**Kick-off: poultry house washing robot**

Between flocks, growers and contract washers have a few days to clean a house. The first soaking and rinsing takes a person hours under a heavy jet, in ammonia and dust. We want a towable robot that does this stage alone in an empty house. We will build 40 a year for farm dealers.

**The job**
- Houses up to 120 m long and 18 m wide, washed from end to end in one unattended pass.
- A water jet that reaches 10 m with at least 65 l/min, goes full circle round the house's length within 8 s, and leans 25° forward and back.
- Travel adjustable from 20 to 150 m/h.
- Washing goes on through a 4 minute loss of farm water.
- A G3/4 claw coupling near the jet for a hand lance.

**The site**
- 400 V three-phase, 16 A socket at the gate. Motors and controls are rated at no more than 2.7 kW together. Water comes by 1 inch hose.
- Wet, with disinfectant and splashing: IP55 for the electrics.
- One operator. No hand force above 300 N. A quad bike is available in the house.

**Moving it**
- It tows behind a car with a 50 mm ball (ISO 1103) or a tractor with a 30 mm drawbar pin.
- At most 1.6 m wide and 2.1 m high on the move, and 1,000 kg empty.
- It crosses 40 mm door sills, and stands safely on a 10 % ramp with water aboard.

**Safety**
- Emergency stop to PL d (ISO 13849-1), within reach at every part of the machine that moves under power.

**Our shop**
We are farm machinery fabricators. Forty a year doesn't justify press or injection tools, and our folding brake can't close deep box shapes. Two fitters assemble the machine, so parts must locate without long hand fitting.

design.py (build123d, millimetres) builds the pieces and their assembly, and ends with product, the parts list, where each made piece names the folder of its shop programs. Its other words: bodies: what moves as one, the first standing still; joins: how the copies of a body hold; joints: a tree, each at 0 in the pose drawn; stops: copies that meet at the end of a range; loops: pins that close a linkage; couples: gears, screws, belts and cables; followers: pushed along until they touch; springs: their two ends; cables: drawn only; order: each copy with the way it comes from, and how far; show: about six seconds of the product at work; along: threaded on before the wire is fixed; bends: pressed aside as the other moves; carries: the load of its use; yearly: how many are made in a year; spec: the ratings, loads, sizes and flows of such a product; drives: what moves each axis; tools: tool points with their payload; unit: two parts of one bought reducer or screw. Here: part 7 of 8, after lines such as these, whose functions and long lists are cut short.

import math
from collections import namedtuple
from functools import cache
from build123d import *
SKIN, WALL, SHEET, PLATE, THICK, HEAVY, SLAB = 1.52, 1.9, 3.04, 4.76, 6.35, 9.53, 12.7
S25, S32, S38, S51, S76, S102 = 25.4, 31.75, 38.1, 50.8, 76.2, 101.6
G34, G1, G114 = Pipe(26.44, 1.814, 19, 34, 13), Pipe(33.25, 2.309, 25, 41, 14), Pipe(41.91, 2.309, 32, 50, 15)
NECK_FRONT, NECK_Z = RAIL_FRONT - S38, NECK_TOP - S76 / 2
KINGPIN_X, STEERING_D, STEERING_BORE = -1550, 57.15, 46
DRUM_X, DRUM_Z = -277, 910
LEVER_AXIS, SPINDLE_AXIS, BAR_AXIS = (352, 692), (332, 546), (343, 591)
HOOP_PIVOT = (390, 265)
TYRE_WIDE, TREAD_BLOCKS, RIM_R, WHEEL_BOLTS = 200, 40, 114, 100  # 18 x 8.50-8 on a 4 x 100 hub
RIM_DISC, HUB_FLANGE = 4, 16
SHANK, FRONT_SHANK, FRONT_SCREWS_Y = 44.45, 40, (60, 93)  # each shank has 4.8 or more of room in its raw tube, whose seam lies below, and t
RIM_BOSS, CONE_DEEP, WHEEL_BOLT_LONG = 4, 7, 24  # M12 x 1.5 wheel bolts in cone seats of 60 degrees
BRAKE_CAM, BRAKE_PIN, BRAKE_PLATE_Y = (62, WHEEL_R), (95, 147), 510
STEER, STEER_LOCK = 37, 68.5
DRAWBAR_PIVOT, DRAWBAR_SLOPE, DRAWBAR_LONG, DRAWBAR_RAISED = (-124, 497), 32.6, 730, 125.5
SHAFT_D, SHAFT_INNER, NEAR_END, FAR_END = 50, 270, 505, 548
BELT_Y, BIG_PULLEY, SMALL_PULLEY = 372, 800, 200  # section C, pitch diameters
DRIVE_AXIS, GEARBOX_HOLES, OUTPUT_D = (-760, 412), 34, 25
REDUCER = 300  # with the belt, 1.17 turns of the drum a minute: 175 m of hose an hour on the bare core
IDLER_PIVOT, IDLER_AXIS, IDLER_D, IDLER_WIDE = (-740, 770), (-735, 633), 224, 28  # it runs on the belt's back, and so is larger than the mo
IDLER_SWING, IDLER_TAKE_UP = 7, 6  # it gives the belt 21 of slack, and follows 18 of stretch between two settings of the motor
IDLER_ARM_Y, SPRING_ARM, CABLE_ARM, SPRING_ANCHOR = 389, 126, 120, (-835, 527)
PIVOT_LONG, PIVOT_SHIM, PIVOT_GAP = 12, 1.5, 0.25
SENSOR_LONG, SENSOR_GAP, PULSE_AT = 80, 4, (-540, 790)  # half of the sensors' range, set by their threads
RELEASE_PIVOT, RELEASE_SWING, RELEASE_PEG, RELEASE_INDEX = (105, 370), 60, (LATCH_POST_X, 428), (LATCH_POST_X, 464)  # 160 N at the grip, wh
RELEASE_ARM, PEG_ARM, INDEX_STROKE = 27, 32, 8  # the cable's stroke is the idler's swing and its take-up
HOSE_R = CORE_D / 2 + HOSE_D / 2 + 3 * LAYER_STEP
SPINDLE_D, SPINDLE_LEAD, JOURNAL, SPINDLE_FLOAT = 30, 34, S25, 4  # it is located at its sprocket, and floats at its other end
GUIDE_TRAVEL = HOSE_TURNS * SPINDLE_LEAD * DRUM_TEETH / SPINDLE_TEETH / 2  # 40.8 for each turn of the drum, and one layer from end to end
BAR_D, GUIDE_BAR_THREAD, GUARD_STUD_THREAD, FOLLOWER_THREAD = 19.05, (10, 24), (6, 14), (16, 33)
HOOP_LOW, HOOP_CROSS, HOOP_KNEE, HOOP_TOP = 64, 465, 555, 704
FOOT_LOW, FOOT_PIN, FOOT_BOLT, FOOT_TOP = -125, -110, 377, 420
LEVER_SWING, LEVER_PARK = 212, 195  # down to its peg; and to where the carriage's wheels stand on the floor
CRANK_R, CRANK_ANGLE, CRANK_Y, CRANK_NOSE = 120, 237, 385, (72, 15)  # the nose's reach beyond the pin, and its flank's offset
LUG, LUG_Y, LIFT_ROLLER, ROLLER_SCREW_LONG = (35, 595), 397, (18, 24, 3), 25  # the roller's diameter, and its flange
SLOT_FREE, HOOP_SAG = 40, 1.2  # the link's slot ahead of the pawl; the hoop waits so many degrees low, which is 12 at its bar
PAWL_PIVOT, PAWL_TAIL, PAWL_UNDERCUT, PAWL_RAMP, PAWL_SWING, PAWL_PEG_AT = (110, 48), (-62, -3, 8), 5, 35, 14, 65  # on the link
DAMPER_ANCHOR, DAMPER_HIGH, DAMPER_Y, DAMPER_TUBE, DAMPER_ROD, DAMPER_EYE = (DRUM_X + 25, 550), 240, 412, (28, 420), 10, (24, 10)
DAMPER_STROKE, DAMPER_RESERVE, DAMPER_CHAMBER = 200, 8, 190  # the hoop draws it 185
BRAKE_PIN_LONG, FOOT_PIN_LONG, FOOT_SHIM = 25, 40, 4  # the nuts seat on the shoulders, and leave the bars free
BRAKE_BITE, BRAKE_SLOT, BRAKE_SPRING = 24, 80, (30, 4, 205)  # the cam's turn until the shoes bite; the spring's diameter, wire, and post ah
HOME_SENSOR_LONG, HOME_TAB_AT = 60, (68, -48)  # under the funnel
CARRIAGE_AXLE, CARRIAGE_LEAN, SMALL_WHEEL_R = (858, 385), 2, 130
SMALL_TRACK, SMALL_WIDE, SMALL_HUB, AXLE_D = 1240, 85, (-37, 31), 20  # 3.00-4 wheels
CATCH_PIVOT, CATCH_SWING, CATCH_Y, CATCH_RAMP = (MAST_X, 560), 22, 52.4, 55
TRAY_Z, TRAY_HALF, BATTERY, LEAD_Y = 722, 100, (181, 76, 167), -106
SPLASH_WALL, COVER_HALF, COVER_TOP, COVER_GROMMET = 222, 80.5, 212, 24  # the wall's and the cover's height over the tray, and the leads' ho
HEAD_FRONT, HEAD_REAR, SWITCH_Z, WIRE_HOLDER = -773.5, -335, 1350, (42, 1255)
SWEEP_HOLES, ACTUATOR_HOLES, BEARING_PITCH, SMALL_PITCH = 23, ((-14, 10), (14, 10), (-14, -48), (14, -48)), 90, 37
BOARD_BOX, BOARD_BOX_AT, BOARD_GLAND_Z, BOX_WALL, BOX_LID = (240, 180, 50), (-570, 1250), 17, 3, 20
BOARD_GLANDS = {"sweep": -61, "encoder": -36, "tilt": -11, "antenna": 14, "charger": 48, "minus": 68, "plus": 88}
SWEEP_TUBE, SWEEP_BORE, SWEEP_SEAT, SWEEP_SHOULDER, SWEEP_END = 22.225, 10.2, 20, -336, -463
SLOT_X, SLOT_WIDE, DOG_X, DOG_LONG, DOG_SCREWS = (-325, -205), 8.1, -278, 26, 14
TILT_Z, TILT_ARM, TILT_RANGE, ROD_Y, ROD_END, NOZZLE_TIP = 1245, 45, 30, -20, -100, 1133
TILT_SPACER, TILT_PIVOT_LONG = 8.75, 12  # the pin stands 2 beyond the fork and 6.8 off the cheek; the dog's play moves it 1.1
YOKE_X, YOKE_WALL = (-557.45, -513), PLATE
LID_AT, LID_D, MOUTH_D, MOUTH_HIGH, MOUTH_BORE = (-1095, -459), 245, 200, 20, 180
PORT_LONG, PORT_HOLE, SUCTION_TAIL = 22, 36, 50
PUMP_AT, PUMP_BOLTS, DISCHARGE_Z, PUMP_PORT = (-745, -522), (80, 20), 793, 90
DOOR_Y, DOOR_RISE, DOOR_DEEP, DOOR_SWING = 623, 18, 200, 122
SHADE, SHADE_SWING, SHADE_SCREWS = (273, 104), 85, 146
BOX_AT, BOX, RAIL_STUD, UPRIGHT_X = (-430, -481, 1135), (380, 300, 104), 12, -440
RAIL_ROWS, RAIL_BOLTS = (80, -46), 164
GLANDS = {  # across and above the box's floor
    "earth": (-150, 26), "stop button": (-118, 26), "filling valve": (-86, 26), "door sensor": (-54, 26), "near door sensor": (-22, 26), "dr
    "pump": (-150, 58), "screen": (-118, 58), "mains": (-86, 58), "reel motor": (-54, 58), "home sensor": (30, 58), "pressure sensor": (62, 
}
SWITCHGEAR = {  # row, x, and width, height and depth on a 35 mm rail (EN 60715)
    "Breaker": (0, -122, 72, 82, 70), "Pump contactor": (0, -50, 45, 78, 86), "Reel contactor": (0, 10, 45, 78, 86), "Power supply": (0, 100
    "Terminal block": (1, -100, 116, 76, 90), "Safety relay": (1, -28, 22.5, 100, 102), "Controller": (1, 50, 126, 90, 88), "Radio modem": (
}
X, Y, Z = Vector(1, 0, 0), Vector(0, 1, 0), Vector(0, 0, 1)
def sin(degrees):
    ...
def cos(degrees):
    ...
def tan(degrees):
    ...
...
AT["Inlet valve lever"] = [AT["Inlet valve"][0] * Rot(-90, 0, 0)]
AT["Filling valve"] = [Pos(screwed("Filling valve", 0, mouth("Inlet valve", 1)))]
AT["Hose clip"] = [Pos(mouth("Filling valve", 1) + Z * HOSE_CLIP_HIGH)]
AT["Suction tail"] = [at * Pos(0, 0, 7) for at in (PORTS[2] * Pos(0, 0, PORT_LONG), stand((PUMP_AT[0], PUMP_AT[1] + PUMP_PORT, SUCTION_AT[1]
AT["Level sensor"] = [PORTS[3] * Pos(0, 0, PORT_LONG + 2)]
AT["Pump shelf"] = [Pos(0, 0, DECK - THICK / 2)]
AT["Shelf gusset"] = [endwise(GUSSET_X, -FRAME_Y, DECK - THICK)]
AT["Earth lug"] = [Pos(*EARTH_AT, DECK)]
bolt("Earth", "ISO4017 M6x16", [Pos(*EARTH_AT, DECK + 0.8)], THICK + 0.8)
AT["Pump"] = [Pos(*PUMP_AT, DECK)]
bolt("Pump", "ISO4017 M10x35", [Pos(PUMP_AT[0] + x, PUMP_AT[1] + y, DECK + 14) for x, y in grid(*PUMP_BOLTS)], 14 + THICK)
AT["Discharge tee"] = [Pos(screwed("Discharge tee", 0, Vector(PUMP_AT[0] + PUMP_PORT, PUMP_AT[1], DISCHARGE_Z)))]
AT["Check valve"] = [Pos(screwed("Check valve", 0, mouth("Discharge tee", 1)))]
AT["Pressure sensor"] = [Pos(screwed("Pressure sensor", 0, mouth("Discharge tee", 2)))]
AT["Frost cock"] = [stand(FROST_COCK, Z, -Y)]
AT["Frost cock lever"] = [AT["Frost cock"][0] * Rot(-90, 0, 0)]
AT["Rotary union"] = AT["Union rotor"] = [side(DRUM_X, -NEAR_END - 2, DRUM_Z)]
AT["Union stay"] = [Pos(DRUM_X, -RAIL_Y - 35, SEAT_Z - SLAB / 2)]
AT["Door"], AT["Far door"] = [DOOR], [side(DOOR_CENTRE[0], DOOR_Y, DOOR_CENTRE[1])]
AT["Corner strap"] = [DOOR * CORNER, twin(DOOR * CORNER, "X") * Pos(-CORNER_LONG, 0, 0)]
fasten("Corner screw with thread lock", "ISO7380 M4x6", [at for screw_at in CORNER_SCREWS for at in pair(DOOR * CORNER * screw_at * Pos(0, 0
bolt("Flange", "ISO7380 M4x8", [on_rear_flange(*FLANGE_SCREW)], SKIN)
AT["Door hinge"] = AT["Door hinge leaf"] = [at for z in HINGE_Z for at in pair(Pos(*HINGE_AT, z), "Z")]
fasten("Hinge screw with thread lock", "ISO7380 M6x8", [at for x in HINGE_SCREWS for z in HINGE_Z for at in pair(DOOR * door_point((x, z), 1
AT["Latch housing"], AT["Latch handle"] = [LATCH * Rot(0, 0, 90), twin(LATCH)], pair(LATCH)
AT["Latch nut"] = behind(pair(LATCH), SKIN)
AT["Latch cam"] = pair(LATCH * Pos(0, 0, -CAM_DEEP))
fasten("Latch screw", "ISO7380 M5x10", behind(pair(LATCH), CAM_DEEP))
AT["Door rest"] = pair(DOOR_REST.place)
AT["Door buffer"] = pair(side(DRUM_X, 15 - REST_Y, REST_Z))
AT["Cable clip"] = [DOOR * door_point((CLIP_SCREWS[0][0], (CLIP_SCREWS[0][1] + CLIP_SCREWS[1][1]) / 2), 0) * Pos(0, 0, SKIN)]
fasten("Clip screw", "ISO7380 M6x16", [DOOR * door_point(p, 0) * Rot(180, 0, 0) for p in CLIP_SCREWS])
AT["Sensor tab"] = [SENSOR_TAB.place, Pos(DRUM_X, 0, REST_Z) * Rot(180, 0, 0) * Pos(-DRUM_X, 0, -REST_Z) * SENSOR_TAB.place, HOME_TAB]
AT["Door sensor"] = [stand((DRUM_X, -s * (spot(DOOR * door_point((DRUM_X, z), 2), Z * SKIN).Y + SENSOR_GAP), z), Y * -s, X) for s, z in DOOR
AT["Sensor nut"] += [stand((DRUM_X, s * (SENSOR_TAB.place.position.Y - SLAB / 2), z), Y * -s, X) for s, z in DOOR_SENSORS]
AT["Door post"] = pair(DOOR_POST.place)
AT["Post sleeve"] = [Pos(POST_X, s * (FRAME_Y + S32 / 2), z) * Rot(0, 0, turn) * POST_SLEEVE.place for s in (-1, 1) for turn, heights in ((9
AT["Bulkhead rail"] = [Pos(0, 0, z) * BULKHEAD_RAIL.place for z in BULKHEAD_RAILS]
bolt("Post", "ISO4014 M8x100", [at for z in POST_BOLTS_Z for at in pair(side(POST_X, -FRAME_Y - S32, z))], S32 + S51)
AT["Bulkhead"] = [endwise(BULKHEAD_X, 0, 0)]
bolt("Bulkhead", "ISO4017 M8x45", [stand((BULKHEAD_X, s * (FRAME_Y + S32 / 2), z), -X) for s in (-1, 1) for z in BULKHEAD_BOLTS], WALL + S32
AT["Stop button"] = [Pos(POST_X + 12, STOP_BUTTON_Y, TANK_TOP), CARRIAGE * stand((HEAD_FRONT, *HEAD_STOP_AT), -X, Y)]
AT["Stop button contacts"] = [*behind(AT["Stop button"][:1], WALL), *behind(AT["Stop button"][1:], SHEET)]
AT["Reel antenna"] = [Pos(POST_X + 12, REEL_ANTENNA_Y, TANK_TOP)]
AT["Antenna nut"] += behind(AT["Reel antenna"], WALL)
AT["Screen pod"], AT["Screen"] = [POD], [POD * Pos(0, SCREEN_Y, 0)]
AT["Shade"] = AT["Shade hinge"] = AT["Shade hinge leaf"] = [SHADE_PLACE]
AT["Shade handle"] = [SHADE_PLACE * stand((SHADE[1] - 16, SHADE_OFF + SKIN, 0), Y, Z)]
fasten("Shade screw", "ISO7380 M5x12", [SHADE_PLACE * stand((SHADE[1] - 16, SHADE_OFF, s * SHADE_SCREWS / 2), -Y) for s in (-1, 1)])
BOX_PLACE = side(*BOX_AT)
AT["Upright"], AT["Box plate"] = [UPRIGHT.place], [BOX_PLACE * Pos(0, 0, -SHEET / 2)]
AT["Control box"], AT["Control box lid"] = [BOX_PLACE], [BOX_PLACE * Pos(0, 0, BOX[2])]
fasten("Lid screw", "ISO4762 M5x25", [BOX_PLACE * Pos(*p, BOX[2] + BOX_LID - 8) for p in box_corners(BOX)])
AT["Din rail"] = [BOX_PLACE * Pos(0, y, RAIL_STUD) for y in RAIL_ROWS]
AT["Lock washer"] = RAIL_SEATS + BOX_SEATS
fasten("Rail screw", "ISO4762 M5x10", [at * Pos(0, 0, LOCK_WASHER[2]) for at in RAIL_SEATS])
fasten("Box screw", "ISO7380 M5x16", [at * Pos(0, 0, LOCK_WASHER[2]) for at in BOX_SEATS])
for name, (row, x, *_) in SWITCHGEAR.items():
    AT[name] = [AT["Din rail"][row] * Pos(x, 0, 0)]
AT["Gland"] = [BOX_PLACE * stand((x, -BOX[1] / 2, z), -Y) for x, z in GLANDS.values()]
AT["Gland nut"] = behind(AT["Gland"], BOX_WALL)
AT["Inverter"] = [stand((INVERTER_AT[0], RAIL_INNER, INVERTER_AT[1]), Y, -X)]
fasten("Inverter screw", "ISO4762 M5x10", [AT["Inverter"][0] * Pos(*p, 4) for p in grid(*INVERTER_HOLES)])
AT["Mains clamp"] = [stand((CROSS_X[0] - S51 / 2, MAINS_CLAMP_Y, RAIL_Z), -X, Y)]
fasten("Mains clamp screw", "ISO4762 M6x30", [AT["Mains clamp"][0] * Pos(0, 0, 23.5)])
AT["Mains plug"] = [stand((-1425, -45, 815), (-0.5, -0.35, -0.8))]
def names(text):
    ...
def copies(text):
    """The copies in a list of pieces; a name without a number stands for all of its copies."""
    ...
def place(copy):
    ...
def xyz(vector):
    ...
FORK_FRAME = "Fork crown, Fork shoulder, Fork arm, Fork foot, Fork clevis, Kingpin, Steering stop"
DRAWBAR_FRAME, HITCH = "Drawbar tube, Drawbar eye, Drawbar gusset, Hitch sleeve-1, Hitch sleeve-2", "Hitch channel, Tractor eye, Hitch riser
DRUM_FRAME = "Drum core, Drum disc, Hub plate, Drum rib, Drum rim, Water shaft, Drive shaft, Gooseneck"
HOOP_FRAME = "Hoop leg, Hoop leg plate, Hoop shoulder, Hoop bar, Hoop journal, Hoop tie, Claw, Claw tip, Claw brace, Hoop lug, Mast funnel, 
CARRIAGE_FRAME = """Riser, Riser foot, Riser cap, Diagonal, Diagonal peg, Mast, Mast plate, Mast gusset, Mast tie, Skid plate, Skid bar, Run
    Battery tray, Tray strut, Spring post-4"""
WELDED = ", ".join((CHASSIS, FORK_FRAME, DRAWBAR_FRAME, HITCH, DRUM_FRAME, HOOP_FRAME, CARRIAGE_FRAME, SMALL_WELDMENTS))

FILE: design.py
MADE = [
    ("mild steel S235", "zinc steel", WELDED + ", Kingpin washer, Belt guard, Hoop foot, Hoop spacer, Pawl, Lock ring"),
    ("stainless steel 304", "stainless steel", """Chain guard, Guide bar, Guide cheek, Far guide cheek, Head shim, Roller sleeve, Axle washer, Battery strap, Battery cover, Battery cover side, Head chassis, Hood side, Far hood side, Hood rib, Drive frame,
        Sweep shaft, Nozzle block, Nozzle cheek, Tilt arm, Dog tongue, Dog, Tilt rod, Yoke, Tank strap, Door, Far door, Corner strap, Bulkhead, Screen pod, Shade"""),
    ("structural steel S355", "zinc steel", "Kingpin"),
    ("wear steel 450 HB", "dark grey paint", "Runner shoe"),
    ("brass C360", "brass", "Push rod"),
    ("acetal (POM)", "black plastic", "Dock bush, Guide block, Guide roller"),
    ("HDPE", "white plastic", "Tank"),
    ("FR4", "green plastic", "Head board"),
]

STEEL, ZINC, INOX, BRASS, NICKEL = ("steel", "steel"), ("zinc steel", "steel"), ("stainless steel", "stainless steel"), ("brass", "brass"), ("chrome", "brass")
RUBBER, BLACK, GREY, IRON = ("black rubber", "rubber EPDM"), ("black plastic", "PA6"), ("light grey plastic", "PC"), ("dark grey paint", "cast iron")
BOUGHT = [  # name, finish and material, and the grams of each part
    ("wheel with turf tyre 18 x 8.50-8, 8 ply, 560 kg, on a steel rim 7 x 8, 4 x 100", RUBBER, {"Tyre": 6400, "Rim": 3400}),
    ("wheel bolt M12 x 1.5 with 60 degree cone, 10.9, with locking patch", ZINC, {"Wheel bolt with thread lock": 45}),
    ("braked stub axle 750 kg a wheel, 4 x 100, taper roller bearings, drum brake 160 x 35", ("black paint", "steel"), {"Rear stub": 4700, "Rear hub": 5200, "Brake arm": 150}),
    ("stub axle 750 kg a wheel, 4 x 100, taper roller bearings", ("black paint", "steel"), {"Front stub": 1400, "Front hub": 3000}),
    ("flanged bronze bush 40 x 46 x 32", ("brass", "phosphor bronze"), {"Steering bush": 125}),
    ("ball coupler 1400 kg for a 50 mm ball", ZINC, {"Ball coupler": 1700, "Coupler button": 5}),
    ("weld-on lashing ring 800 daN", ZINC, {"Lashing ring": 160}),
    ("eye bolt DIN 580 M10", ZINC, {"Eye bolt": 110}),
    ("rating plate", ("aluminium", "aluminium"), {"Rating plate": 8}),
    ("PE hose 40 x 3.7 PN 12.5, 138 m", ("black plastic", "HDPE"), {"Wound hose": 57000}),
    ("pillow block bearing UCP210", IRON, {"Pillow block": 1900, "Pillow insert": 800}),
    ("parallel key DIN 6885 A 14 x 9 x 56", STEEL, {"Drum key": 52}),
    ("parallel key DIN 6885 A 8 x 7 x 40", STEEL, {"Motor key": 17}),
    ("parallel key DIN 6885 B 6 x 6 x 28", STEEL, {"Sweep key": 11}),
    ("V pulley SPC 800, one groove, bore 50", IRON, {"Drum pulley": 26000}),
    ("V pulley SPC 200, one groove, bore 25", IRON, {"Motor pulley": 3700}),
    ("V belt, section C, wrapped, pitch length 3210", ("black rubber", "chloroprene rubber"), {"V belt": 970}),
    ("slipping hub 130 as a drag brake, set to 60 N m, bore 50, with torque arm", ZINC, {"Drag brake": 2900, "Drag brake arm": 950}),
    ("domed plug for a hole of 10.5", ("light grey plastic", "LDPE"), {"Vent plug": 0.7}),
    (f"worm gear motor 400 V 0.37 kW 1400 rpm, {REDUCER}:1, 230 N m, self-locking", ("#4a6a8a paint", "aluminium"), {"Reel gearmotor": 14500, "Reel gearmotor shaft": 1000}),
    ("flat idler pulley 224 x 28, pressed steel, with sealed ball bearing and M10 stud", ZINC, {"Idler": 1500, "Idler axle": 110}),
    ("extension spring 4 x 30, 4.6 N/mm, initial tension 70 N, free length 154, coned ends with hooks of 24", INOX, {"Idler spring": 250}),
    ("extension spring 1 x 10, 0.4 N/mm, free length 47", INOX, {"Catch spring": 6}),
    ("index plunger M12 x 1.5 with sprung pin of 6, stroke 8", INOX, {"Index plunger": 20, "Index pin": 22}),
    ("shoulder screw ISO 7379 12 x 12, M10, with locking patch", INOX, {"Pivot screw": 35}),
    ("spacer 15 x 6.4 x 8", ZINC, {"Guard spacer": 9}),
    ("spacer 16 x 8.4 x 10", INOX, {"Strap spacer": 11}),
    ("self-adhesive cellular rubber strip 30 x 15", RUBBER, {"Tank pad": 14}),
    ("shim ring DIN 988 12 x 18 x 1.5", INOX, {"Pivot shim": 1.7}),
    ("shoulder screw ISO 7379 10 x 25, M8, with locking patch", INOX, {"Brake pin": 30}),
    ("extension spring 4 x 30, 4 N/mm, initial tension 80 N, free length 175, coned ends with hooks of 24", INOX, {"Brake spring": 270}),
    ("shoulder screw ISO 7379 10 x 40, M8", INOX, {"Foot pin": 39}),
    ("spacer ring 10 x 16 x 4", INOX, {"Foot pin shim": 4}),
    ("shoulder screw ISO 7379 8 x 12, M6", INOX, {"Tilt pivot": 13}),
    ("spacer 8.2 x 20 x 8.75", BLACK, {"Tilt spacer": 3}),
    ("inductive sensor M12 x 80, range 8, 24 V PNP, to count pulses", NICKEL, {"Drum sensor": 45}),
    ("inductive safety switch M12 x 60, flush, range 8, 24 V, two outputs", NICKEL, {"Home sensor": 35}),
    ("inductive safety switch M12 x 80, range 8, 24 V, two outputs", NICKEL, {"Door sensor": 45}),
    ("sensor nut M12 x 1", NICKEL, {"Sensor nut": 4}),
    ("sprocket 08B, 24 teeth, bore 50", STEEL, {"Drum sprocket": 800}),
    ("sprocket 08B, 20 teeth, bore 25.4", STEEL, {"Spindle sprocket": 520}),
    ("roller chain 08B-1, 134 links with a connecting link", ("blackened steel", "steel"), {"Chain": 1200}),
    ("self-reversing lead screw 30 x 34, stroke 571, with follower", STEEL, {"Spindle": 5000, "Follower": 80}),
    ("spring pin ISO 8752 8 x 45", STEEL, {"Crank pin": 11}),
    ("thrust washer 26 x 66 x 3", BLACK, {"Thrust washer": 10}),
    ("hydraulic damper 10 x 28, stroke 200, 2500 N at 0.1 m/s drawn out and free pushed in, stainless, with bushed eyes", INOX, {"Damper": 850, "Damper rod": 330}),
    ("flanged bronze bush 12 x 18 x 25", ("brass", "phosphor bronze"), {"Lift roller": 36}),
    ("shoulder screw ISO 7379 12 x 25, M10, with locking patch", INOX, {"Roller screw": 47}),
    ("rubber buffer 25 x 15, M6", RUBBER, {"Hoop buffer": 16}),
    ("ribbed plug for a tube of 25.4 x 3", ("black plastic", "HDPE"), {"Lever plug": 3}),
    ("shaft collar 25.4 x 40 x 16 with M8 set screw", ZINC, {"Shaft collar": 95}),
    ("wheel with block tyre 3.00-4 on a plastic centre, plain bore 20", RUBBER, {"Carriage tyre": 900, "Carriage rim": 350}),
    ("AGM battery 12 V 22 Ah", ("black plastic", "ABS"), {"Battery": 6300}),
    ("self-adhesive cellular rubber strip 30 x 5", RUBBER, {"Battery pad": 4}),
    ("charging plug with cap, 2 poles, 24 V 10 A", BLACK, {"Charging plug": 35, "Plug cap": 8}),
    ("weld nipple G1 1/4", ZINC, {"Weld nipple": 140}),
    ("compression coupling 40 x G1 1/4 PN 16", ("black plastic", "PP"), {"Hose coupling": 160}),
    ("tee G1 1/4 x G3/4", ZINC, {"Riser tee": 450}),
    ("barrel nipple G1 1/4 x 100", ZINC, {"Riser nipple": 320}),
    ("ball valve G1 1/4 PN 25", NICKEL, {"Riser valve": 750, "Riser valve lever": 250}),
    ("elbow G1 1/4", BRASS, {"Riser elbow": 420}),
    ("elbow G3/4, male and female", ZINC, {"Branch elbow": 130}),
    ("ball valve G3/4 PN 25, male and female", NICKEL, {"Branch valve": 260, "Branch valve lever": 60}),
    ("claw coupling G3/4", BRASS, {"Claw coupling": 95}),
    ("die-cast enclosure 240 x 180 x 70 IP66, with gasket", ("light grey paint", "aluminium"), {"Board box": 830, "Board box lid": 490}),
    ("cable gland M12 x 1.5 with strain relief, for 3 to 7", BLACK, {"Small gland": 4}),
    ("gland lock nut M12 x 1.5", BLACK, {"Small gland nut": 1}),
    ("self-adhesive thermal gap pad 30 x 16 x 6, 3 W/m K", ("light grey plastic", "silicone rubber"), {"Heat pad": 8}),
    ("grommet for a hole of 25", RUBBER, {"Grommet": 3}),
    ("stub antenna 868 MHz with U.FL lead", BLACK, {"Antenna": 18}),
    ("puck antenna 868 MHz IP67 with lead", BLACK, {"Reel antenna": 60}),
    ("safety radio receiver 868 MHz, 24 V, PL d, two force-guided relays 16 A, with stop input, IP66", GREY, {"Stop receiver": 260}),
    ("panel nut M10 x 1", NICKEL, {"Antenna nut": 3}),
    ("battery switch 24 V 32 A IP67 with wing knob", NICKEL, {"Battery switch": 45, "Battery switch knob": 40}),
    ("panel fuse holder IP67 with fuse 6.3 x 32, 10 A", BLACK, {"Fuse holder": 15}),
    ("panel nut M16 x 1", NICKEL, {"Fuse nut": 3}),
    ("wire holder with M5 thread", BLACK, {"Wire holder": 9}),
    ("flange bearing UCFL204, stainless", INOX, {"Sweep bearing": 300, "Sweep bearing insert": 160}),
    ("flange bearing KFL08", ZINC, {"Thrust bearing": 24, "Thrust bearing insert": 12}),
    ("worm gear motor 24 V 50 W IP66, 100:1, 20 N m, hollow shaft 20, with absolute encoder", ("dark grey paint", "aluminium"), {"Sweep gearmotor": 2100, "Sweep gearmotor shaft": 250}),
    ("linear actuator 24 V 30 W IP66, 400 N, stroke 60, self-locking, with potentiometer", ("aluminium", "aluminium"), {"Tilt actuator": 750, "Tilt actuator rod": 120}),
    ("grooved pin ISO 8745 5 x 16", INOX, {"Tilt pin": 2.5}),
    ("hose tail G3/8, male, with short crimp ferrule", INOX, {"Block tail": 38}),

    ("hose tail G3/8, male, stud 12 long, with short crimp ferrule", INOX, {"Nozzle tail": 40}),
    ("solid jet nozzle G3/8, female, 6.4 mm", INOX, {"Nozzle": 52}),
    ("in-line swivel G1 1/4 x G3/4, 25 bar", INOX, {"Swivel": 520, "Swivel rotor": 430}),
    ("spin-weld boss G1", ("white plastic", "HDPE"), {"Tank port": 18}),
    ("tank lid 200 with vent and weld-on ring", ("black plastic", "HDPE"), {"Lid ring": 230, "Tank lid": 480}),
    ("elbow G1 x G1/2, male", BRASS, {"Drain elbow": 220}),
    ("hose nipple G1/2", BRASS, {"Drain nipple": 45}),
    ("elbow G1 x G3/4, male, PN 16", ("black plastic", "PP"), {"Inlet elbow": 50}),
    ("ball valve G1/2 PN 25, tee handle", NICKEL, {"Drain valve": 230, "Drain valve lever": 70}),
    ("ball valve G3/4 PN 25, male and female, wing handle", NICKEL, {"Inlet valve": 270, "Inlet valve lever": 70}),
    ("solenoid valve G3/4, 24 V 8 W, normally shut, with union, hose tail and crimp ferrule", ("#1e7fd8 paint", "brass"), {"Filling valve": 1180}),
    ("worm drive hose clip 25 to 40", INOX, {"Hose clip": 20}),
    ("hose tail G1 with union and crimp ferrule", BRASS, {"Suction tail": 290}),
    ("level transmitter G1, 0 to 0.16 bar, 4 to 20 mA", INOX, {"Level sensor": 260}),
    ("pressure transmitter G1/4, 0 to 16 bar, 4 to 20 mA", INOX, {"Pressure sensor": 80}),
    ("multistage pump 400 V 2.2 kW, 75 l/min at 9 bar", ("stainless steel", "stainless steel"), {"Pump": 36000}),
    ("tee G1 x G1/4", BRASS, {"Discharge tee": 360}),
    ("check valve G1 with union, hose tail and crimp ferrule", BRASS, {"Check valve": 600}),
    ("drain cock G1/4", NICKEL, {"Frost cock": 90, "Frost cock lever": 25}),
    ("rotary union G1, 20 bar, with hose tail and crimp ferrule", BRASS, {"Rotary union": 1700, "Union rotor": 400}),
    ("door hinge with stop, weld-on", INOX, {"Door hinge": 75, "Door hinge leaf": 110}),
    ("quarter-turn latch with T handle and spring detent", BLACK, {"Latch housing": 30, "Latch handle": 55}),
    ("latch cam 45", ZINC, {"Latch cam": 30}),
    ("panel nut M22 x 1.5", ZINC, {"Latch nut": 10}),
    ("rubber buffer 20 x 15, M6", RUBBER, {"Door buffer": 10}),
    ("cable clamp block for a cable of 7", BLACK, {"Cable clip": 15}),
    ("emergency stop button 22 mm, two normally closed contacts", ("#c8281e plastic", "PA6"), {"Stop button": 40, "Stop button contacts": 45}),
    ("touch screen 7 inch, 24 V 10 W, with panel clips", ("black plastic", "ABS"), {"Screen": 600}),
    ("bridge handle 146", BLACK, {"Shade handle": 60}),
    ("torque hinge 1.5 N m with stop, weld-on", INOX, {"Shade hinge": 70, "Shade hinge leaf": 65}),
    ("die-cast enclosure 380 x 300 x 124 IP66, with gasket", ("light grey paint", "aluminium"), {"Control box": 2400, "Control box lid": 1200}),
    ("top hat rail 35 x 7.5, EN 60715", ZINC, {"Din rail": 120}),
    ("toothed lock washer DIN 6797 A 5.3, spring steel", ZINC, {"Lock washer": 0.2}),
    ("circuit breaker 16 A 400 V, four poles, curve C, with a residual current trip of 30 mA", GREY, {"Breaker": 480}),
    ("contactor 400 V 9 A with overload relay, coil 24 V", GREY, {"Pump contactor": 480}),
    ("contactor 400 V 9 A, coil 24 V", GREY, {"Reel contactor": 330}),
    ("inverter 400 V 0.37 kW, IP66, with heat sink and glands", ("dark grey paint", "aluminium"), {"Inverter": 1900}),
    ("power supply 230 V to 24 V 2.5 A", GREY, {"Power supply": 330}),
    ("terminal blocks 2.5 mm2, three tiers, with earth terminals of 6 mm2", GREY, {"Terminal block": 420}),
    ("safety relay 24 V, two channels", ("yellow plastic", "PC"), {"Safety relay": 190}),
    ("PLC 24 V, 12 inputs, 8 outputs, RS-485", GREY, {"Controller": 380}),
    ("safety radio modem 868 MHz, 24 V, PL d, with two-channel stop input and output", GREY, {"Radio modem": 110}),
    ("cable gland M20 x 1.5 with strain relief", BLACK, {"Gland": 10}),
    ("gland lock nut M20 x 1.5", BLACK, {"Gland nut": 2}),
    ("ring terminal M6 for 6 mm2", ("chrome", "copper"), {"Earth lug": 2}),
    ("cable clamp block for a cable of 13", BLACK, {"Mains clamp": 18}),
    ("mains plug IEC 60309, 400 V 16 A, five poles", ("#c8281e plastic", "PA6"), {"Mains plug": 190}),
]
MATERIALS = {"Rim": "steel", "Carriage rim": "PP", "Battery switch": "PA6", "Coupler button": "PA6"}
FINISHES = {"Rim": "silver paint", "Coupler button": "#c8281e plastic", "Index pin": "black plastic", "Battery switch": "black plastic", "Carriage rim": "black plastic", "Plug cap": "#c8281e plastic", "Riser valve lever": "#c8281e plastic", "Branch valve lever": "#c8281e plastic", "Drain valve lever": "black plastic", "Inlet valve lever": "#1f5a32 plastic", "Frost cock lever": "black plastic"}

wheel_holes = [thread(12, (*polar(WHEEL_BOLTS / 2, 90 * k), HUB_FACE), (*polar(WHEEL_BOLTS / 2, 90 * k), HUB_FACE - HUB_FLANGE), pitch=1.5) for k in range(4)]
set_screw = lambda d, z, bore, outer, towards=Y: [thread(d, Z * z + towards * (outer / 2), Z * z + towards * (bore / 2))]
insert_thread = lambda insert: set_screw(SET_SCREW[insert[0]], 0.48 * insert[3], insert[0], insert[2])
box_threads = lambda size, studs, d: [*(thread(5, (*p, z), (*p, z + deep)) for p in box_corners(size) for z, deep in ((0, 16), (size[2], -16))), *(thread(d, p, (*p[:2], 2)) for p in studs)]
THREADS = {
    **{name: fitting_threads(legs) for name, legs in LEGS.items()},
    "Pump": [thread(G1.d, Z * z + leg.way * PUMP_PORT, Z * z + leg.way * (PUMP_PORT - G1.grip - 3), pitch=G1.pitch) for leg, z in zip(LEGS["Pump"], PUMP_PORTS)],
    "Rear hub": wheel_holes, "Front hub": wheel_holes, "Wheel bolt with thread lock": [thread(12, Z * -WHEEL_BOLT_LONG, Z * -CONE_DEEP, True, 1.5)],
    "Rear stub": [thread(12, p, p + Y * SHANK) for p in REAR_STUB_HOLES], "Front stub": [thread(12, p, p + Y * FRONT_SHANK) for p in FRONT_STUB_HOLES],
    "Brake arm": [thread(8, (BRAKE_ARM, 0, -THICK / 2), (BRAKE_ARM, 0, SHOULDER[10][3] - THICK / 2))],
    "Eye bolt": [thread(10, Z * -19, Z * 0, True)],
    "Pillow insert": insert_thread(UC210), "Sweep bearing insert": insert_thread(UC204), "Thrust bearing insert": insert_thread(SU08),
    "Drum pulley": set_screw(8, 25, SHAFT_D, 110, -X), "Motor pulley": set_screw(8, 20, OUTPUT_D, 60, -X), "Drag brake": set_screw(8, 25, SHAFT_D, 100, -X),
    "Drum sprocket": set_screw(8, 18, SHAFT_D, 72), "Spindle sprocket": set_screw(8, 18, JOURNAL, 48), "Shaft collar": set_screw(8, COLLAR_LONG / 2, S25, 40),
    "Sweep gearmotor shaft": set_screw(5, 60, SWEEP_SEAT + 5.6, 38),
    "Reel gearmotor": [thread(8, (*p, 0), (*p, -18)) for p in grid(GEARBOX_HOLES, GEARBOX_HOLES)],
    "Sweep gearmotor": [thread(6, (*p, 0), (*p, 14)) for p in grid(SWEEP_HOLES, SWEEP_HOLES)],
    "Tilt actuator": [thread(5, (*p, 0), (*p, 12)) for p in ACTUATOR_HOLES],
    "Tilt actuator rod": [thread(8, Z * ACTUATOR_OUT, Z * (ACTUATOR_OUT - 16))],
    "Idler axle": [thread(10, Z * (-IDLER_Z - HEAVY), Z * -IDLER_Z, True)],
    **{name: [thread(SHOULDER[d][2], Z * (-long - SHOULDER[d][3]), Z * -long, True)] for name, d, long in (("Pivot screw", 12, PIVOT_LONG), ("Roller screw", 12, ROLLER_SCREW_LONG), ("Brake pin", 10, BRAKE_PIN_LONG), ("Foot pin", 10, FOOT_PIN_LONG), ("Tilt pivot", 8, TILT_PIVOT_LONG))},
    **{name: [thread(12, Z * 0, Z * long, True, 1)] for name, long in (("Drum sensor", SENSOR_LONG), ("Home sensor", HOME_SENSOR_LONG), ("Door sensor", SENSOR_LONG))}, "Sensor nut": [thread(12, Z * 0, Z * 4, pitch=1)],
    "Index plunger": [thread(12, Z * -25, Z * 0, True, 1.5)],
    "Follower": [thread(FOLLOWER_THREAD[0], Z * FOLLOWER_LONG, Z * 0, True, 1.5)],
    "Union rotor": fitting_threads(LEGS["Union rotor"]),
    "Swivel": [thread(G114.d, Z * SWIVEL_END, Z * (SWIVEL_END - 17), True, G114.pitch)],
    "Swivel rotor": [thread(G34.d, Z * -G34.grip, Z * 0, True, G34.pitch)],
    "Tank port": [thread(G1.d, Z * PORT_LONG, Z * (PORT_LONG - G1.grip - 3), pitch=G1.pitch)],
    "Lid ring": [thread(MOUTH_D + 20, Z * 34, Z * 10, True, 6)], "Tank lid": [thread(MOUTH_D + 20, Z * 16, Z * 34, pitch=6)],
    "Battery switch": [thread(16, Z * 0, Z * 12, pitch=1)], "Battery switch knob": [thread(16, Z * (-SHEET - 10), Z * 0, True, 1)],
    **{name: [thread(10, Z * -14, Z * 0, True, 1)] for name in ("Antenna", "Reel antenna")}, "Antenna nut": [thread(10, Z * 0, Z * 4, pitch=1)],
    "Fuse holder": [thread(16, Z * -14, Z * 0, True, 1)], "Fuse nut": [thread(16, Z * 0, Z * 4, pitch=1)], "Wire holder": [thread(5, Z * 0, Z * 14)],
    "Door hinge leaf": [thread(6, *(HINGE_LEAF.from_local_coords((x, 0, z)) for z in (SKIN, SKIN + 6))) for x in (0, HINGE_PITCH)],
    "Latch housing": [thread(22, Z * -20, Z * 0, True, 1.5)], "Latch nut": [thread(22, Z * 0, Z * 5, pitch=1.5)], "Latch handle": [thread(5, Z * (0.2 - CAM_DEEP), Z * (12 - CAM_DEEP))],
    **{name: [thread(6, Z * -12, Z * 0, True)] for name in ("Door buffer", "Hoop buffer")},
    "Cable clip": [thread(6, (0, s * CLIP_PITCH / 2, 0), (0, s * CLIP_PITCH / 2, 16)) for s in (-1, 1)],
    "Stop button": [thread(22, Z * (-WALL - 12), Z * 0, True, 1.5)], "Stop button contacts": [thread(22, Z * 0, Z * 14, pitch=1.5)],
    "Shade handle": [thread(5, (s * SHADE_SCREWS / 2, 0, 0), (s * SHADE_SCREWS / 2, 0, 12)) for s in (-1, 1)],
    "Control box": box_threads(BOX, RAIL_STUDS, 5), "Board box": box_threads(BOARD_BOX, BOARD_STUDS, 3),
    "Gland": [thread(20, Z * -12, Z * 0, True, 1.5)], "Gland nut": [thread(20, Z * 0, Z * 5, pitch=1.5)],
    "Small gland": [thread(12, Z * -8, Z * 0, True, 1.5)], "Small gland nut": [thread(12, Z * 0, Z * 4, pitch=1.5)],
}

PIECES = {name: {"folder": name.lower().replace(" ", "_"), "material": material, "finish": finish} for material, finish, text in MADE for name in (copy.split("-")[0] for copy in names(text))}
for bought, (finish, material), parts in BOUGHT:
    for name, grams in parts.items():
        PIECES[name] = {"bought": bought, "finish": FINISHES.get(name, finish), "material": MATERIALS.get(name, material), "grams": grams, **({"threads": THREADS[name]} if THREADS.get(name) else {})}
for name, size in SCREWS.items():
    PIECES[name] = {"bought": size, **({"finish": "stainless steel", "material": "stainless steel"} if size[:7] in ("ISO7380", "ISO4762", "ISO4026") else {"finish": "zinc steel"})}
    if size.startswith("ISO4014"):
        d, length = map(int, size[9:].split("x"))
        shank = thread(d, Z * -length, Z * (2 * d + (6 if length <= 125 else 12) - length), True)
        PIECES[name] = {"bought": f"hexagon bolt with shank, ISO 4014 M{d} x {length}, 8.8", "finish": "zinc steel", "material": "steel", "grams": round(0.0062 * d * d * (length + 1.7 * d)), "threads": [shank]}

BODIES = {
    "frame": "Side rail",
    "near wheel": "Tyre-1, Rim-1, Rear hub-1, " + ", ".join(copies("Wheel bolt with thread lock")[:4]),
    "far wheel": "Tyre-2, Rim-2, Rear hub-2, " + ", ".join(copies("Wheel bolt with thread lock")[4:8]),
    "front wheel": "Tyre-3, Rim-3, Front hub, " + ", ".join(copies("Wheel bolt with thread lock")[8:]),
    "fork": FORK_FRAME + ", Front stub, Stub washer-5, Stub washer-6, Stub screw with thread lock-5, Stub screw with thread lock-6, Kingpin washer, Kingpin screw with thread lock, Drawbar bolt, Drawbar nut",
    "drawbar": f"{DRAWBAR_FRAME}, {HITCH}, Ball coupler, Coupler button, Hitch bolt, Hitch nut, Coupler bolt, Coupler nut",
    "drum": DRUM_FRAME + ", Weld nipple-3, Hose coupling-2, Wound hose, Drum key, Pillow insert, Pillow set screw, Drum pulley, Pulley set screw-1, Drum sprocket, Sprocket set screw-1, Union rotor, Drag brake, Drag set screw, Vent plug",
    "motor shaft": "Reel gearmotor shaft, Motor pulley, Motor key, Pulley set screw-2",
    "idler arm": "Idler arm, Idler axle, Spring post-1",
    "idler": "Idler",
    "release lever": "Release lever, Release handle",
    "index pin": "Index pin-1",
    "spindle": "Spindle, Spindle sprocket, Sprocket set screw-2",
    "guide": "Guide block, Follower, Guide cheek, Far guide cheek, Roller sleeve, Guide bolt, Guide nut",
    "lower roller": "Guide roller-1",
    "upper roller": "Guide roller-2",
    "hoop": HOOP_FRAME + ", Hoop foot, Hoop foot screw with thread lock, Home sensor, Sensor nut-2, Foot pin, Foot pin shim, Foot pin nut, Roller screw, Pivot screw-7, Pivot shim-7",
    "lever": "Lever, Lever plug, Lever hub, Lever shaft, Crank, Crank hub, Crank pin, Lock ring, Thrust washer, Shaft collar, Collar set screw, Pivot screw-2, Pivot shim-2",
    "lock pin": "Index pin-2",
    "damper tube": "Damper",
    "damper rod": "Damper rod",
    "link": "Lift link, Pawl peg, Pivot screw-3, Pivot shim-3",
    "pawl": "Pawl",
    "lift roller": "Lift roller",
    "near brake arm": "Brake arm-1, Brake pin-1",
    "far brake arm": "Brake arm-2, Brake pin-2",
    "near brake bar": "Brake bar-1, Spring post-5, Brake spring-1",
    "far brake bar": "Brake bar-2, Spring post-6, Brake spring-2",
    "carriage": CARRIAGE_FRAME + """, Axle washer, Axle screw with thread lock, Clamp plate, Clamp bolt, Clamp nut, Hook, Hook plate, Hook bolt, Hook nut, Holder, Holder bar, Pivot screw-4, Pivot shim-4, Catch spring, Battery, Battery pad, Battery strap, Battery cover, Battery cover side, Runner shoe, Shoe bolt, Shoe nut, Battery bolt, Battery nut,
        Weld nipple-1, Weld nipple-2, Hose coupling-1, Riser tee, Riser nipple, Riser valve, Riser elbow, Branch elbow, Branch valve, Claw coupling, Swivel, Head chassis, Head shim, Head washer, Head bolt, Head nut, Stop receiver, Receiver bolt, Receiver nut, Stop button-2, Stop button contacts-2,
        Hood side, Far hood side, Hood rib, Hood screw with thread lock, Drive frame, Frame bolt, Frame nut, Grommet, Antenna, Antenna nut-1, Antenna nut-2, Battery switch, Battery switch knob,
        Board box, Board box lid, Board box screw with thread lock, Board lid screw, Small gland, Small gland nut, Head board, Heat pad, Board screw with thread lock,
        Fuse holder, Fuse nut, Wire holder, Wire holder screw, Sweep bearing, Sweep bearing bolt, Sweep bearing nut, Sweep gearmotor, Sweep gearmotor screw with thread lock, Tilt actuator, Actuator screw""",
    "near carriage wheel": "Carriage tyre-1, Carriage rim-1",
    "far carriage wheel": "Carriage tyre-2, Carriage rim-2",
    "catch": "Catch, Spring post-3",
    "sweep": "Sweep shaft, Sweep bearing insert, Sweep set screw, Sweep gearmotor shaft, Sweep key, Key set screw, Nozzle block, Swivel rotor, Nozzle cheek, Cheek screw, Tilt pivot, Tilt pivot nut, Tilt spacer, Block screw, Block tail",
    "tilt arm": "Tilt arm, Nozzle, Nozzle tail",
    "push rod": "Push rod, Dog tongue, Dog, Dog screw with thread lock, Tilt rod, Tilt pin, Thrust bearing insert, Thrust set screw",
    "actuator rod": "Tilt actuator rod, Yoke, Yoke screw, Thrust bearing, Thrust bearing screw",
    "door": "Door, Corner strap-1, Door hinge leaf-1, Door hinge leaf-3, Latch housing-1, Latch nut-1, Flange bolt, Flange nut, Cable clip, Clip screw, Screen pod, Screen, Shade hinge, " + ", ".join(copies("Corner screw with thread lock, Hinge screw with thread lock")[::2]),
    "far door": "Far door, Corner strap-2, Door hinge leaf-2, Door hinge leaf-4, Latch housing-2, Latch nut-2, " + ", ".join(copies("Corner screw with thread lock, Hinge screw with thread lock")[1::2]),
    "door latch": "Latch handle-1, Latch cam-1, Latch screw-1",
    "far door latch": "Latch handle-2, Latch cam-2, Latch screw-2",
    "shade": "Shade, Shade hinge leaf, Shade handle, Shade screw",
    "tank lid": "Tank lid",
    "mains plug": "Mains plug",
    "charging plug": "Charging plug, Plug cap",
    **{name.lower(): f"{name} lever" for name in ("Riser valve", "Branch valve", "Drain valve", "Inlet valve", "Frost cock")},
}

WELDS = {
    "Side rail-1": """Cross member-1, Cross member-2, Axle tube-1, Dropper-1, Corner post-1, Drum stand-1, Latch post-1, Dock post-1,
        Cable stop-2, Release lug-1, Pump shelf-1, Shelf gusset-1, Upright-1""",
    "Side rail-2": "Cross member-1, Cross member-2, Axle tube-1, Dropper-2, Corner post-2, Drum stand-2, Latch post-2, Far dock post-1, Motor plate-1, Guard lug-1",
    "Cross member-1": "Lashing ring-1",
    "Dropper-1": "Rear member-1",
    "Dropper-2": "Rear member-1",
    "Corner post-1": "Neck leg-1",
    "Corner post-2": "Neck leg-2",
    "Neck leg-1": "Neck tube-1",
    "Neck leg-2": "Neck tube-1",
    "Neck tube-1": "Neck beam-1, Neck beam-2, Hanger post-1, Tank rail-1, Tank rail-2",
    "Neck beam-1": "Neck nose-1, Nose plate-1, Nose plate-2",
    "Neck beam-2": "Neck nose-1, Nose plate-1, Nose plate-2",
    "Neck nose-1": "Nose plate-1, Nose plate-2",
    "Nose plate-1": "Steering sleeve-1",
    "Nose plate-2": "Steering sleeve-1",
    "Drum stand-1": "Bearing seat-1, Pump shelf-1, Door rest-1",
    "Drum stand-2": "Bearing seat-2, Motor plate-1, Door rest-2, Stand stud-1",
    "Bearing seat-1": "Union stay-1",
    "Latch post-1": "Release stop-1",
    "Dock post-1": "Dock boss-1, Dock boss-2, Lever peg-1, Lock tab-1",
    "Far dock post-1": "Dock boss-3, Dock boss-4, Guard stud-1, Guard stud-2, Guard back-1, Buffer block-1",
    "Hanger post-1": "Hanger cap-1, Hanger back-1",
    "Hanger cap-1": "Hanger back-1",
    "Hanger back-1": "Hanger saddle-1",
    "Hanger saddle-1": "Hanger tie-1",
    "Motor plate-1": "Idler stud-1, Cable stop-1, Spring post-2",
    "Pump shelf-1": "Shelf gusset-1",
    "Door rest-1": "Sensor tab-2",
    "Door rest-2": "Sensor tab-1",
    "Upright-1": "Box plate-1, Drag peg-1",
    "Fork crown-1": "Fork shoulder-1, Fork clevis-1, Kingpin-1",
    "Fork shoulder-1": "Fork arm-1, Fork clevis-1",
    "Fork arm-1": "Fork foot-1",
    "Fork clevis-1": "Steering stop-1",
    "Drawbar tube-1": "Drawbar eye-1, Drawbar gusset-1, Drawbar gusset-2, Hitch sleeve-1, Hitch sleeve-2",
    "Drawbar eye-1": "Drawbar gusset-1, Drawbar gusset-2",
    "Hitch channel-1": "Tractor eye-1, Hitch riser-1, Hitch grip-1",
    "Tractor eye-1": "Hitch grip-1",
    "Hitch riser-1": "Hitch shank-1",
    "Hitch shank-1": "Hitch grip-1, Hitch sleeve-3, Hitch sleeve-4",
    "Drum core-1": "Drum disc-1, Drum disc-2",
    "Drum disc-1": "Hub plate-1, Drum rib-1, Drum rib-2, Drum rib-3, Drum rib-4, Drum rim-1, Water shaft-1",
    "Drum disc-2": "Hub plate-2, Drum rib-5, Drum rib-6, Drum rib-7, Drum rib-8, Drum rim-2, Drive shaft-1",
    "Hub plate-1": "Drum rib-1, Drum rib-2, Drum rib-3, Drum rib-4, Water shaft-1",
    "Hub plate-2": "Drum rib-5, Drum rib-6, Drum rib-7, Drum rib-8, Drive shaft-1",
    "Drum rib-1": "Drum rim-1",
    "Drum rib-2": "Drum rim-1",
    "Drum rib-3": "Drum rim-1",
    "Drum rib-4": "Drum rim-1",
    "Drum rib-5": "Drum rim-2",
    "Drum rib-6": "Drum rim-2",
    "Drum rib-7": "Drum rim-2",
    "Drum rib-8": "Drum rim-2",
    "Water shaft-1": "Gooseneck-1",
    "Gooseneck-1": "Weld nipple-3",
    "Hoop leg-1": "Hoop leg plate-1, Hoop shoulder-1, Hoop tie-1, Claw-1, Claw brace-1",
    "Hoop leg-2": "Hoop leg plate-2, Hoop shoulder-2, Hoop tie-1, Claw-2, Claw brace-2, Hoop stud-1",
    "Hoop shoulder-1": "Hoop bar-1",
    "Hoop shoulder-2": "Hoop bar-2, Hoop lug-1",
    "Hoop journal-1": "Hoop bar-1, Hoop bar-2",
    "Hoop tie-1": "Mast funnel-1",
    "Mast funnel-1": "Sensor tab-3",
    "Claw-1": "Claw tip-1, Claw brace-1",
    "Claw-2": "Claw tip-2, Claw brace-2",
    "Riser-1": "Riser foot-1, Riser cap-1, Diagonal-1, Mast tie-1, Carriage leg-1, Carriage leg-2",
    "Riser cap-1": "Weld nipple-1",
    "Diagonal-1": "Diagonal peg-1, Mast-1, Mast gusset-1, Skid plate-1",
    "Mast-1": "Mast plate-1, Mast gusset-1, Mast tie-1, Leg brace-1, Leg brace-2, Catch stud-1, Catch peg-1, Battery tray-1, Tray strut-1, Spring post-4",
    "Mast gusset-1": "Skid plate-1",
    "Skid plate-1": "Skid bar-1, Weld nipple-2",
    "Skid bar-1": "Runner-1, Runner-2",
    "Carriage leg-1": "Leg brace-1, Leg plate-1",
    "Carriage leg-2": "Leg brace-2, Leg plate-2",
    "Leg plate-1": "Axle pin-1",
    "Leg plate-2": "Axle pin-2",
    "Battery tray-1": "Tray strut-1",
    "Release lever-1": "Release handle-1",
    "Idler arm-1": "Spring post-1",
    "Catch-1": "Spring post-3",
    "Brake bar-1": "Spring post-5",
    "Brake bar-2": "Spring post-6",
    "Door post-1": "Post sleeve-1, Post sleeve-2, Post sleeve-3, Post sleeve-4, Post sleeve-5, Bulkhead rail-1, Bulkhead rail-2",
    "Door post-2": "Post sleeve-6, Post sleeve-7, Post sleeve-8, Post sleeve-9, Post sleeve-10, Bulkhead rail-1, Bulkhead rail-2",
    "Lever hub-1": "Lever-1, Lever shaft-1",
    "Crank-1": "Crank hub-1",
    "Lift link-1": "Pawl peg-1",
    "Battery cover-1": "Battery cover side-1",
    "Hook plate-1": "Hook-1, Hook-2",
    "Holder bar-1": "Holder-1, Clamp plate-3, Clamp plate-5",
    "Hood side-1": "Far hood side-1, Hood rib-1, Hood rib-2",
    "Far hood side-1": "Hood rib-1, Hood rib-2",
    "Nozzle block-1": "Sweep shaft-1",
    "Dog-1": "Dog tongue-1, Tilt rod-1",
    "Tank-1": "Tank port-1, Tank port-2, Tank port-3, Tank port-4, Lid ring-1",
    "Bulkhead-1": "Door hinge-1, Door hinge-2, Door hinge-3, Door hinge-4",
    "Door-1": "Corner strap-1, Screen pod-1",
    "Screen pod-1": "Shade hinge-1",
    "Far door-1": "Corner strap-2",
    "Shade-1": "Shade hinge leaf-1",
}
JOINS = [
    *([a, b, "weld"] for a, text in WELDS.items() for b in names(text)),
    *([a, b, "press"] for a, b in zip(copies("Dock bush"), copies("Dock boss"))),
    *([a, "Steering sleeve-1", "press"] for a in copies("Steering bush")),
    *([a, b, "snap"] for a, b in zip(copies("Vent plug"), [b for name, vents in (("Drum rim", RIM_VENTS), ("Drum rib", RIB_VENTS)) for b in copies(name) for _ in vents])),
    ["Crank pin-1", "Crank hub-1", "press"], ["Crank pin-2", "Lock ring-1", "press"], ["Tilt pin-1", "Tilt rod-1", "press"], ["Lever plug-1", "Lever-1", "press"],
    ["Tank pad-1", "Tank strap-1", "glue"], ["Battery pad-1", "Battery strap-1", "glue"], *([a, "Board box-1", "glue"] for a in copies("Heat pad")),
    ["Wound hose-1", "Drum core-1", "linked"],
    ["Screen-1", "Screen pod-1", "snap"],
    *([f"{name}-1", f"Din rail-{row + 1}", "snap"] for name, (row, *_) in SWITCHGEAR.items()),
]


def joint(name, on, moves, at, axis=Z, span=None, kind="hinge", **more):
    """at is a place, and axis one of its directions."""
    return {"name": name, "type": kind, "on": on, "moves": moves, "at": xyz(at.position), "axis": xyz(way(at, axis)), **({"range": span} if span else {}), **more}


def pin(point, y=0):
    """The place of a pin in the side view, with z toward +y: it turns clockwise as seen from the near side."""
    return stand((point[0], y, point[1]), Y)


RUN_OUT = 130000
OFF_HOOP = Vector(cos(HOOP_SWING), 0, sin(HOOP_SWING))  # along the floor, once the hoop is down
UPRIGHT_TURN = -HOOP_SWING - CARRIAGE_LEAN

SET_DOWN = {"lift lock": INDEX_STROKE, "lift": LEVER_SWING, "catch": CATCH_SWING, "travel.turn": UPRIGHT_TURN}
UNDOCKED = {**SET_DOWN, "hoop float": slot_run(LEVER_SWING, HOOP_SWING)}
BRAKES_OFF, BRAKES_ON = ({f"{name} brake arm": turn for name in ("near", "far")} for turn in (0, BRAKE_BITE))
VALVES = {"Riser valve": "carriage", "Branch valve": "carriage", "Drain valve": "frame", "Inlet valve": "frame", "Frost cock": "frame"}
JOINTS = [
    joint("reel", "frame", "drum", pin((DRUM_X, DRUM_Z))),
    joint("reel motor", "frame", "motor shaft", pin(DRIVE_AXIS, BELT_Y)),
    joint("belt release", "frame", "release lever", pin(RELEASE_PIVOT, -RELEASE_Y), span=[0, RELEASE_SWING], holds_by=["Index pin-1", "Release lever-1"], after={"release lock": INDEX_STROKE}),
    joint("release lock", "frame", "index pin", place("Index pin-1"), span=[0, INDEX_STROKE], kind="slide"),  # the plunger's own spring holds it in
    joint("idler arm", "frame", "idler arm", pin(IDLER_PIVOT, IDLER_ARM_Y), span=[-IDLER_TAKE_UP, IDLER_SWING]),
    joint("idler", "idler arm", "idler", pin(IDLER_AXIS, BELT_Y)),
    joint("spindle", "frame", "spindle", pin(SPINDLE_AXIS)),
    joint("guide", "frame", "guide", pin(SPINDLE_AXIS), span=[-GUIDE_TRAVEL, GUIDE_TRAVEL], kind="slide"),
    *(joint(name, "guide", name, pin(centre)) for name, centre in zip(("lower roller", "upper roller"), ROLLERS)),
    joint("lift", "frame", "lever", pin(LEVER_AXIS), span=[0, LEVER_SWING], holds_by=["Index pin-2", "Lock ring-1"], after={"lift lock": INDEX_STROKE, "hoop float": 0, **BRAKES_OFF}),
    joint("lift lock", "frame", "lock pin", place("Index pin-2"), span=[0, INDEX_STROKE], kind="slide"),
    joint("damper", "frame", "damper tube", pin(DAMPER_ANCHOR, DAMPER_Y)),
    joint("damper rod", "damper tube", "damper rod", place("Damper rod-1"), X, [-DAMPER_RESERVE, DAMPER_STROKE - DAMPER_RESERVE], "slide"),
    joint("hoop", "frame", "hoop", pin(HOOP_PIVOT)),
    joint("link", "lever", "link", pin(CRANK_PIN, CRANK_Y)),
    joint("pawl", "link", "pawl", place("Pawl-1"), span=[0, PAWL_SWING]),
    joint("hoop float", "link", "lift roller", LINK * Pos(LINK_LONG, 0, 0), X, [-SLOT_FREE, SLOT_END], "slide", after={**SET_DOWN, **BRAKES_ON}, holds_by="load"),
    *(joint(f"{name} brake arm", "frame", f"{name} brake arm", pin(BRAKE_CAM, s * BRAKE_ARM_Y), span=[0, BRAKE_BITE], after=UNDOCKED) for name, s in (("near", -1), ("far", 1))),
    *(joint(f"{name} brake bar", "hoop", f"{name} brake bar", pin(on_hoop((0, FOOT_PIN)), s * (BAR_INNER + THICK / 2))) for name, s in (("near", -1), ("far", 1))),
    # The carriage turns upright on the hoop's bar, is unhooked, and runs on the floor on its wheels and runners
    joint("travel", "hoop", "carriage", Pos(spot(HOOP, Z * HOOP_TOP)), OFF_HOOP, {"slide": [0, RUN_OUT], "turn": [UPRIGHT_TURN, 0]}, "turn-slide", about=[0, 1, 0], after={**UNDOCKED, **BRAKES_ON}, comes_out=True, lifts_off=True),
    *(joint(f"{name} carriage wheel", "carriage", f"{name} carriage wheel", pin(CARRIAGE_AXLE, s * SMALL_TRACK / 2)) for name, s in (("near", -1), ("far", 1))),
    joint("catch", "carriage", "catch", place("Pivot screw-4"), span=[0, CATCH_SWING]),
    joint("sweep", "carriage", "sweep", SWEEP * Pos(0, 0, HEAD_REAR), span=[-180, 180]),
    joint("tilt", "sweep", "tilt arm", place("Tilt pivot-1"), span=[-TILT_RANGE, TILT_RANGE]),
    joint("push rod", "sweep", "push rod", SWEEP * Pos(0, 0, DOG_X), span=[-TILT_TRAVEL - 1, TILT_TRAVEL + 1], kind="slide"),
    joint("actuator", "carriage", "actuator rod", SWEEP * Pos(0, 0, YOKE_X[0]), span=[-TILT_TRAVEL - 1, TILT_TRAVEL + 1], kind="slide"),
    *(joint(name, on, name, at) for name, on, at in zip(("near wheel", "far wheel", "front wheel"), ("frame", "frame", "fork"), WHEELS)),
    joint("steering", "frame", "fork", Pos(KINGPIN_X, 0, NECK_Z), span=[-STEER_LOCK - STEER, STEER_LOCK - STEER]),
    joint("drawbar", "fork", "drawbar", DRAWBAR, -Y, [0, DRAWBAR_RAISED], holds_by="hand"),
    joint("door", "frame", "door", place("Door hinge-1"), span=[-DOOR_SWING, 0], after={"door latch": 90}),
    joint("far door", "frame", "far door", place("Door hinge-2"), span=[-DOOR_SWING, 0], after={"far door latch": -90}),
    joint("door latch", "door", "door latch", place("Latch handle-1"), span=[0, 90], holds_by=["Latch housing-1", "Latch handle-1"]),
    joint("far door latch", "far door", "far door latch", place("Latch handle-2"), span=[-90, 0], holds_by=["Latch housing-2", "Latch handle-2"]),
    joint("shade", "door", "shade", SHADE_PLACE, span=[-SHADE_SWING, 0], holds_by=["Shade hinge-1", "Shade hinge leaf-1"]),
    joint("tank lid", "frame", "tank lid", place("Tank lid-1"), span=[0, 1080], kind="screw", pitch=6, comes_out=True),
    joint("mains plug", "frame", "mains plug", place("Mains plug-1") * Pos(0, 0, -130), kind="ball", slack=True),
    joint("charging plug", "carriage", "charging plug", place("Charging plug-1"), kind="ball", slack=True),

    *(joint(name.lower(), on, name.lower(), AT[name][0], X, [0, 90], holds_by=[f"{name}-1", f"{name} lever-1"]) for name, on in VALVES.items()),
]
STOPS = [
    ("belt release", (0, RELEASE_SWING), "Release lever-1, Release stop-1"),
    ("release lock", (0, INDEX_STROKE), "Index pin-1, Index plunger-1"), ("lift lock", (0, INDEX_STROKE), "Index pin-2, Index plunger-2"),
    ("lift", (0,), "Lift link-1, Lever shaft-1"), ("lift", (LEVER_SWING,), "Lever-1, Lever peg-1"),
    ("pawl", (0,), "Pawl-1, Pawl peg-1"), ("hoop float", (-SLOT_FREE, SLOT_END), "Lift roller-1, Lift link-1"),
    ("catch", (0, CATCH_SWING), "Catch-1, Catch peg-1"),
    ("steering", (-STEER_LOCK - STEER,), "Steering stop-1, Neck beam-2"), ("steering", (STEER_LOCK - STEER,), "Steering stop-1, Neck beam-1"),
    ("drawbar", (DRAWBAR_RAISED,), "Ball coupler-1, Hanger saddle-1"),
    ("door", (-DOOR_SWING, 0), "Door hinge leaf-1, Door hinge-1"), ("far door", (-DOOR_SWING, 0), "Door hinge leaf-2, Door hinge-2"),
    ("door latch", (0, 90), "Latch handle-1, Latch housing-1"), ("far door latch", (-90, 0), "Latch handle-2, Latch housing-2"),
    ("shade", (-SHADE_SWING, 0), "Shade hinge leaf-1, Shade hinge-1"),
    *((name.lower(), (0, 90), f"{name} lever-1, {name}-1") for name in VALVES),
]

PUMP_BAR, DOCK_HOSE = 10, 490  # the hose that the reel gives and takes while the hoop floats


def paid_out(hose):
    return {"travel.slide": hose, "reel": -math.degrees((DOCK_HOSE + hose) / HOSE_R)}


def lowered(tilt):
    """The hoop on its way down, while the carriage hangs."""
    return {"lift": CRANK_ANGLE - bearing(LEVER_AXIS, crossing(LEVER_AXIS, CRANK_R, on_hoop(LUG, tilt), LINK_LONG)), "hoop float": 0}


def floating(tilt, lever=LEVER_SWING):
    """The hoop beyond that, with the carriage's wheels on the floor."""
    height = on_hoop((0, HOOP_TOP), tilt)[1] - SMALL_WHEEL_R
    pitch = bearing((0, 0), HOOP_BAR_AT) - 90 - math.degrees(math.acos(min(1, height / math.hypot(*HOOP_BAR_AT))))
    hose = DOCK_HOSE * (tilt - TOUCHDOWN) / (HOOP_SWING - TOUCHDOWN)
    return {"lift": lever, "hoop float": slot_run(lever, tilt), "travel.turn": min(0, pitch - tilt - CARRIAGE_LEAN), "reel": -math.degrees(hose / HOSE_R), **BRAKES_ON}


def flow(bar, start, end, bore, valve=None):
    return {"of": "water", "bar": bar, "in": xyz(start), "out": xyz(end), "bore": bore, **({"open": {valve: 90}, "shut": {valve: 0}} if valve else {})}


def cable(d, finish, *runs):
    """Runs are (body, place, corners); each corner is rounded to a radius of 3.5 diameters."""
    corners = [(body, spot(at, point)) for body, at, points in runs for point in points]
    through = [[corners[0][0], xyz(corners[0][1]), xyz((corners[1][1] - corners[0][1]).normalized())]]
    for k, ((_, before), (body, here), (_, after)) in enumerate(zip(corners, corners[1:], corners[2:])):
        a, b = (here - before).normalized(), (after - here).normalized()
        reach = min(max(3.5 * d * tan(a.get_angle(b) / 2), d), (0.48 if k else 0.95) * (here - before).length, (0.48 if k < len(corners) - 3 else 0.95) * (after - here).length)
        through += [[body, xyz(here - a * reach), xyz(a)], [body, xyz(here + b * reach), xyz(b)]]
    return {"d": d, "finish": finish, "through": [*through, [corners[-1][0], xyz(corners[-1][1]), xyz((corners[-1][1] - corners[-2][1]).normalized())]]}


def fixed(*points):
    return "frame", Location(), points


def in_head(d, finish, *points):
    return cable(d, finish, ("carriage", CARRIAGE, points))


def from_box(d, gland, drop, *points, more=(), finish="black rubber"):
    """From its terminal down through a gland to the height drop, and on."""
    x, y, _ = spot(BOX_PLACE, GLANDS[gland][0], 0, GLANDS[gland][1])
    top = BOX_AT[2] + RAIL_ROWS[1] - next(high for row, at, wide, high, _ in SWITCHGEAR.values() if row == 1 and abs(GLANDS[gland][0] - at) < wide / 2) / 2
    return cable(d, finish, fixed((x, y, top), (x, y, drop), *((x if p[0] is None else p[0], *p[1:]) for p in map(tuple, points))), *more)


def from_board(d, gland, inside, *outside, more=(), finish="black rubber"):
    """From a plug of the board, by corners in the board's frame, out through a gland and on in the carriage's frame."""
    ends = [(BOARD_GLANDS[gland], y - BOARD_BOX[1] / 2, BOARD_GLAND_Z) for y in (22, -32)]
    return cable(d, finish, ("carriage", AT["Head board"][0], inside), ("carriage", BOARD_BOX_PLACE, ends), ("carriage", CARRIAGE, outside), *more)


def jumper(a, b, depth, shift=0):
    """Wires between two devices in the box: across the gap between the rows, or round the outside of a row."""
    (row_a, xa, _, high_a, _), (row_b, xb, _, high_b, _) = SWITCHGEAR[a], SWITCHGEAR[b]
    out_a, out_b = ((1 - 2 * row) * (1 if row_a == row_b else -1) for row in (row_a, row_b))
    ya, yb = RAIL_ROWS[row_a] + out_a * high_a / 2, RAIL_ROWS[row_b] + out_b * high_b / 2
    highest = max(high for row, x, _, high, _ in SWITCHGEAR.values() if row == row_a and min(xa, xb) <= x <= max(xa, xb)) if row_a == row_b else 0
    level = RAIL_ROWS[row_a] + out_a * (highest / 2 + 12) if row_a == row_b else 20
    return cable(3, "blue plastic", ("frame", BOX_PLACE * Pos(0, 0, RAIL_STUD - BOX_WALL), [(xa + shift, ya, depth), (xa + shift, level, depth), (xb - shift, level, depth), (xb - shift, yb, depth)]))


def battery_lead(terminal, y):
    """From a rear terminal forward under the cover, and out through its grommet."""
    start, z, front = TERMINALS[terminal], TRAY_Z + COVER_TOP - COVER_GROMMET, MAST_FRONT + COVER_FRONT
    return [start, (start.X, start.Y, z + 6), (start.X - 70, y, z), (front - 34 + 2 * y, y, z)]
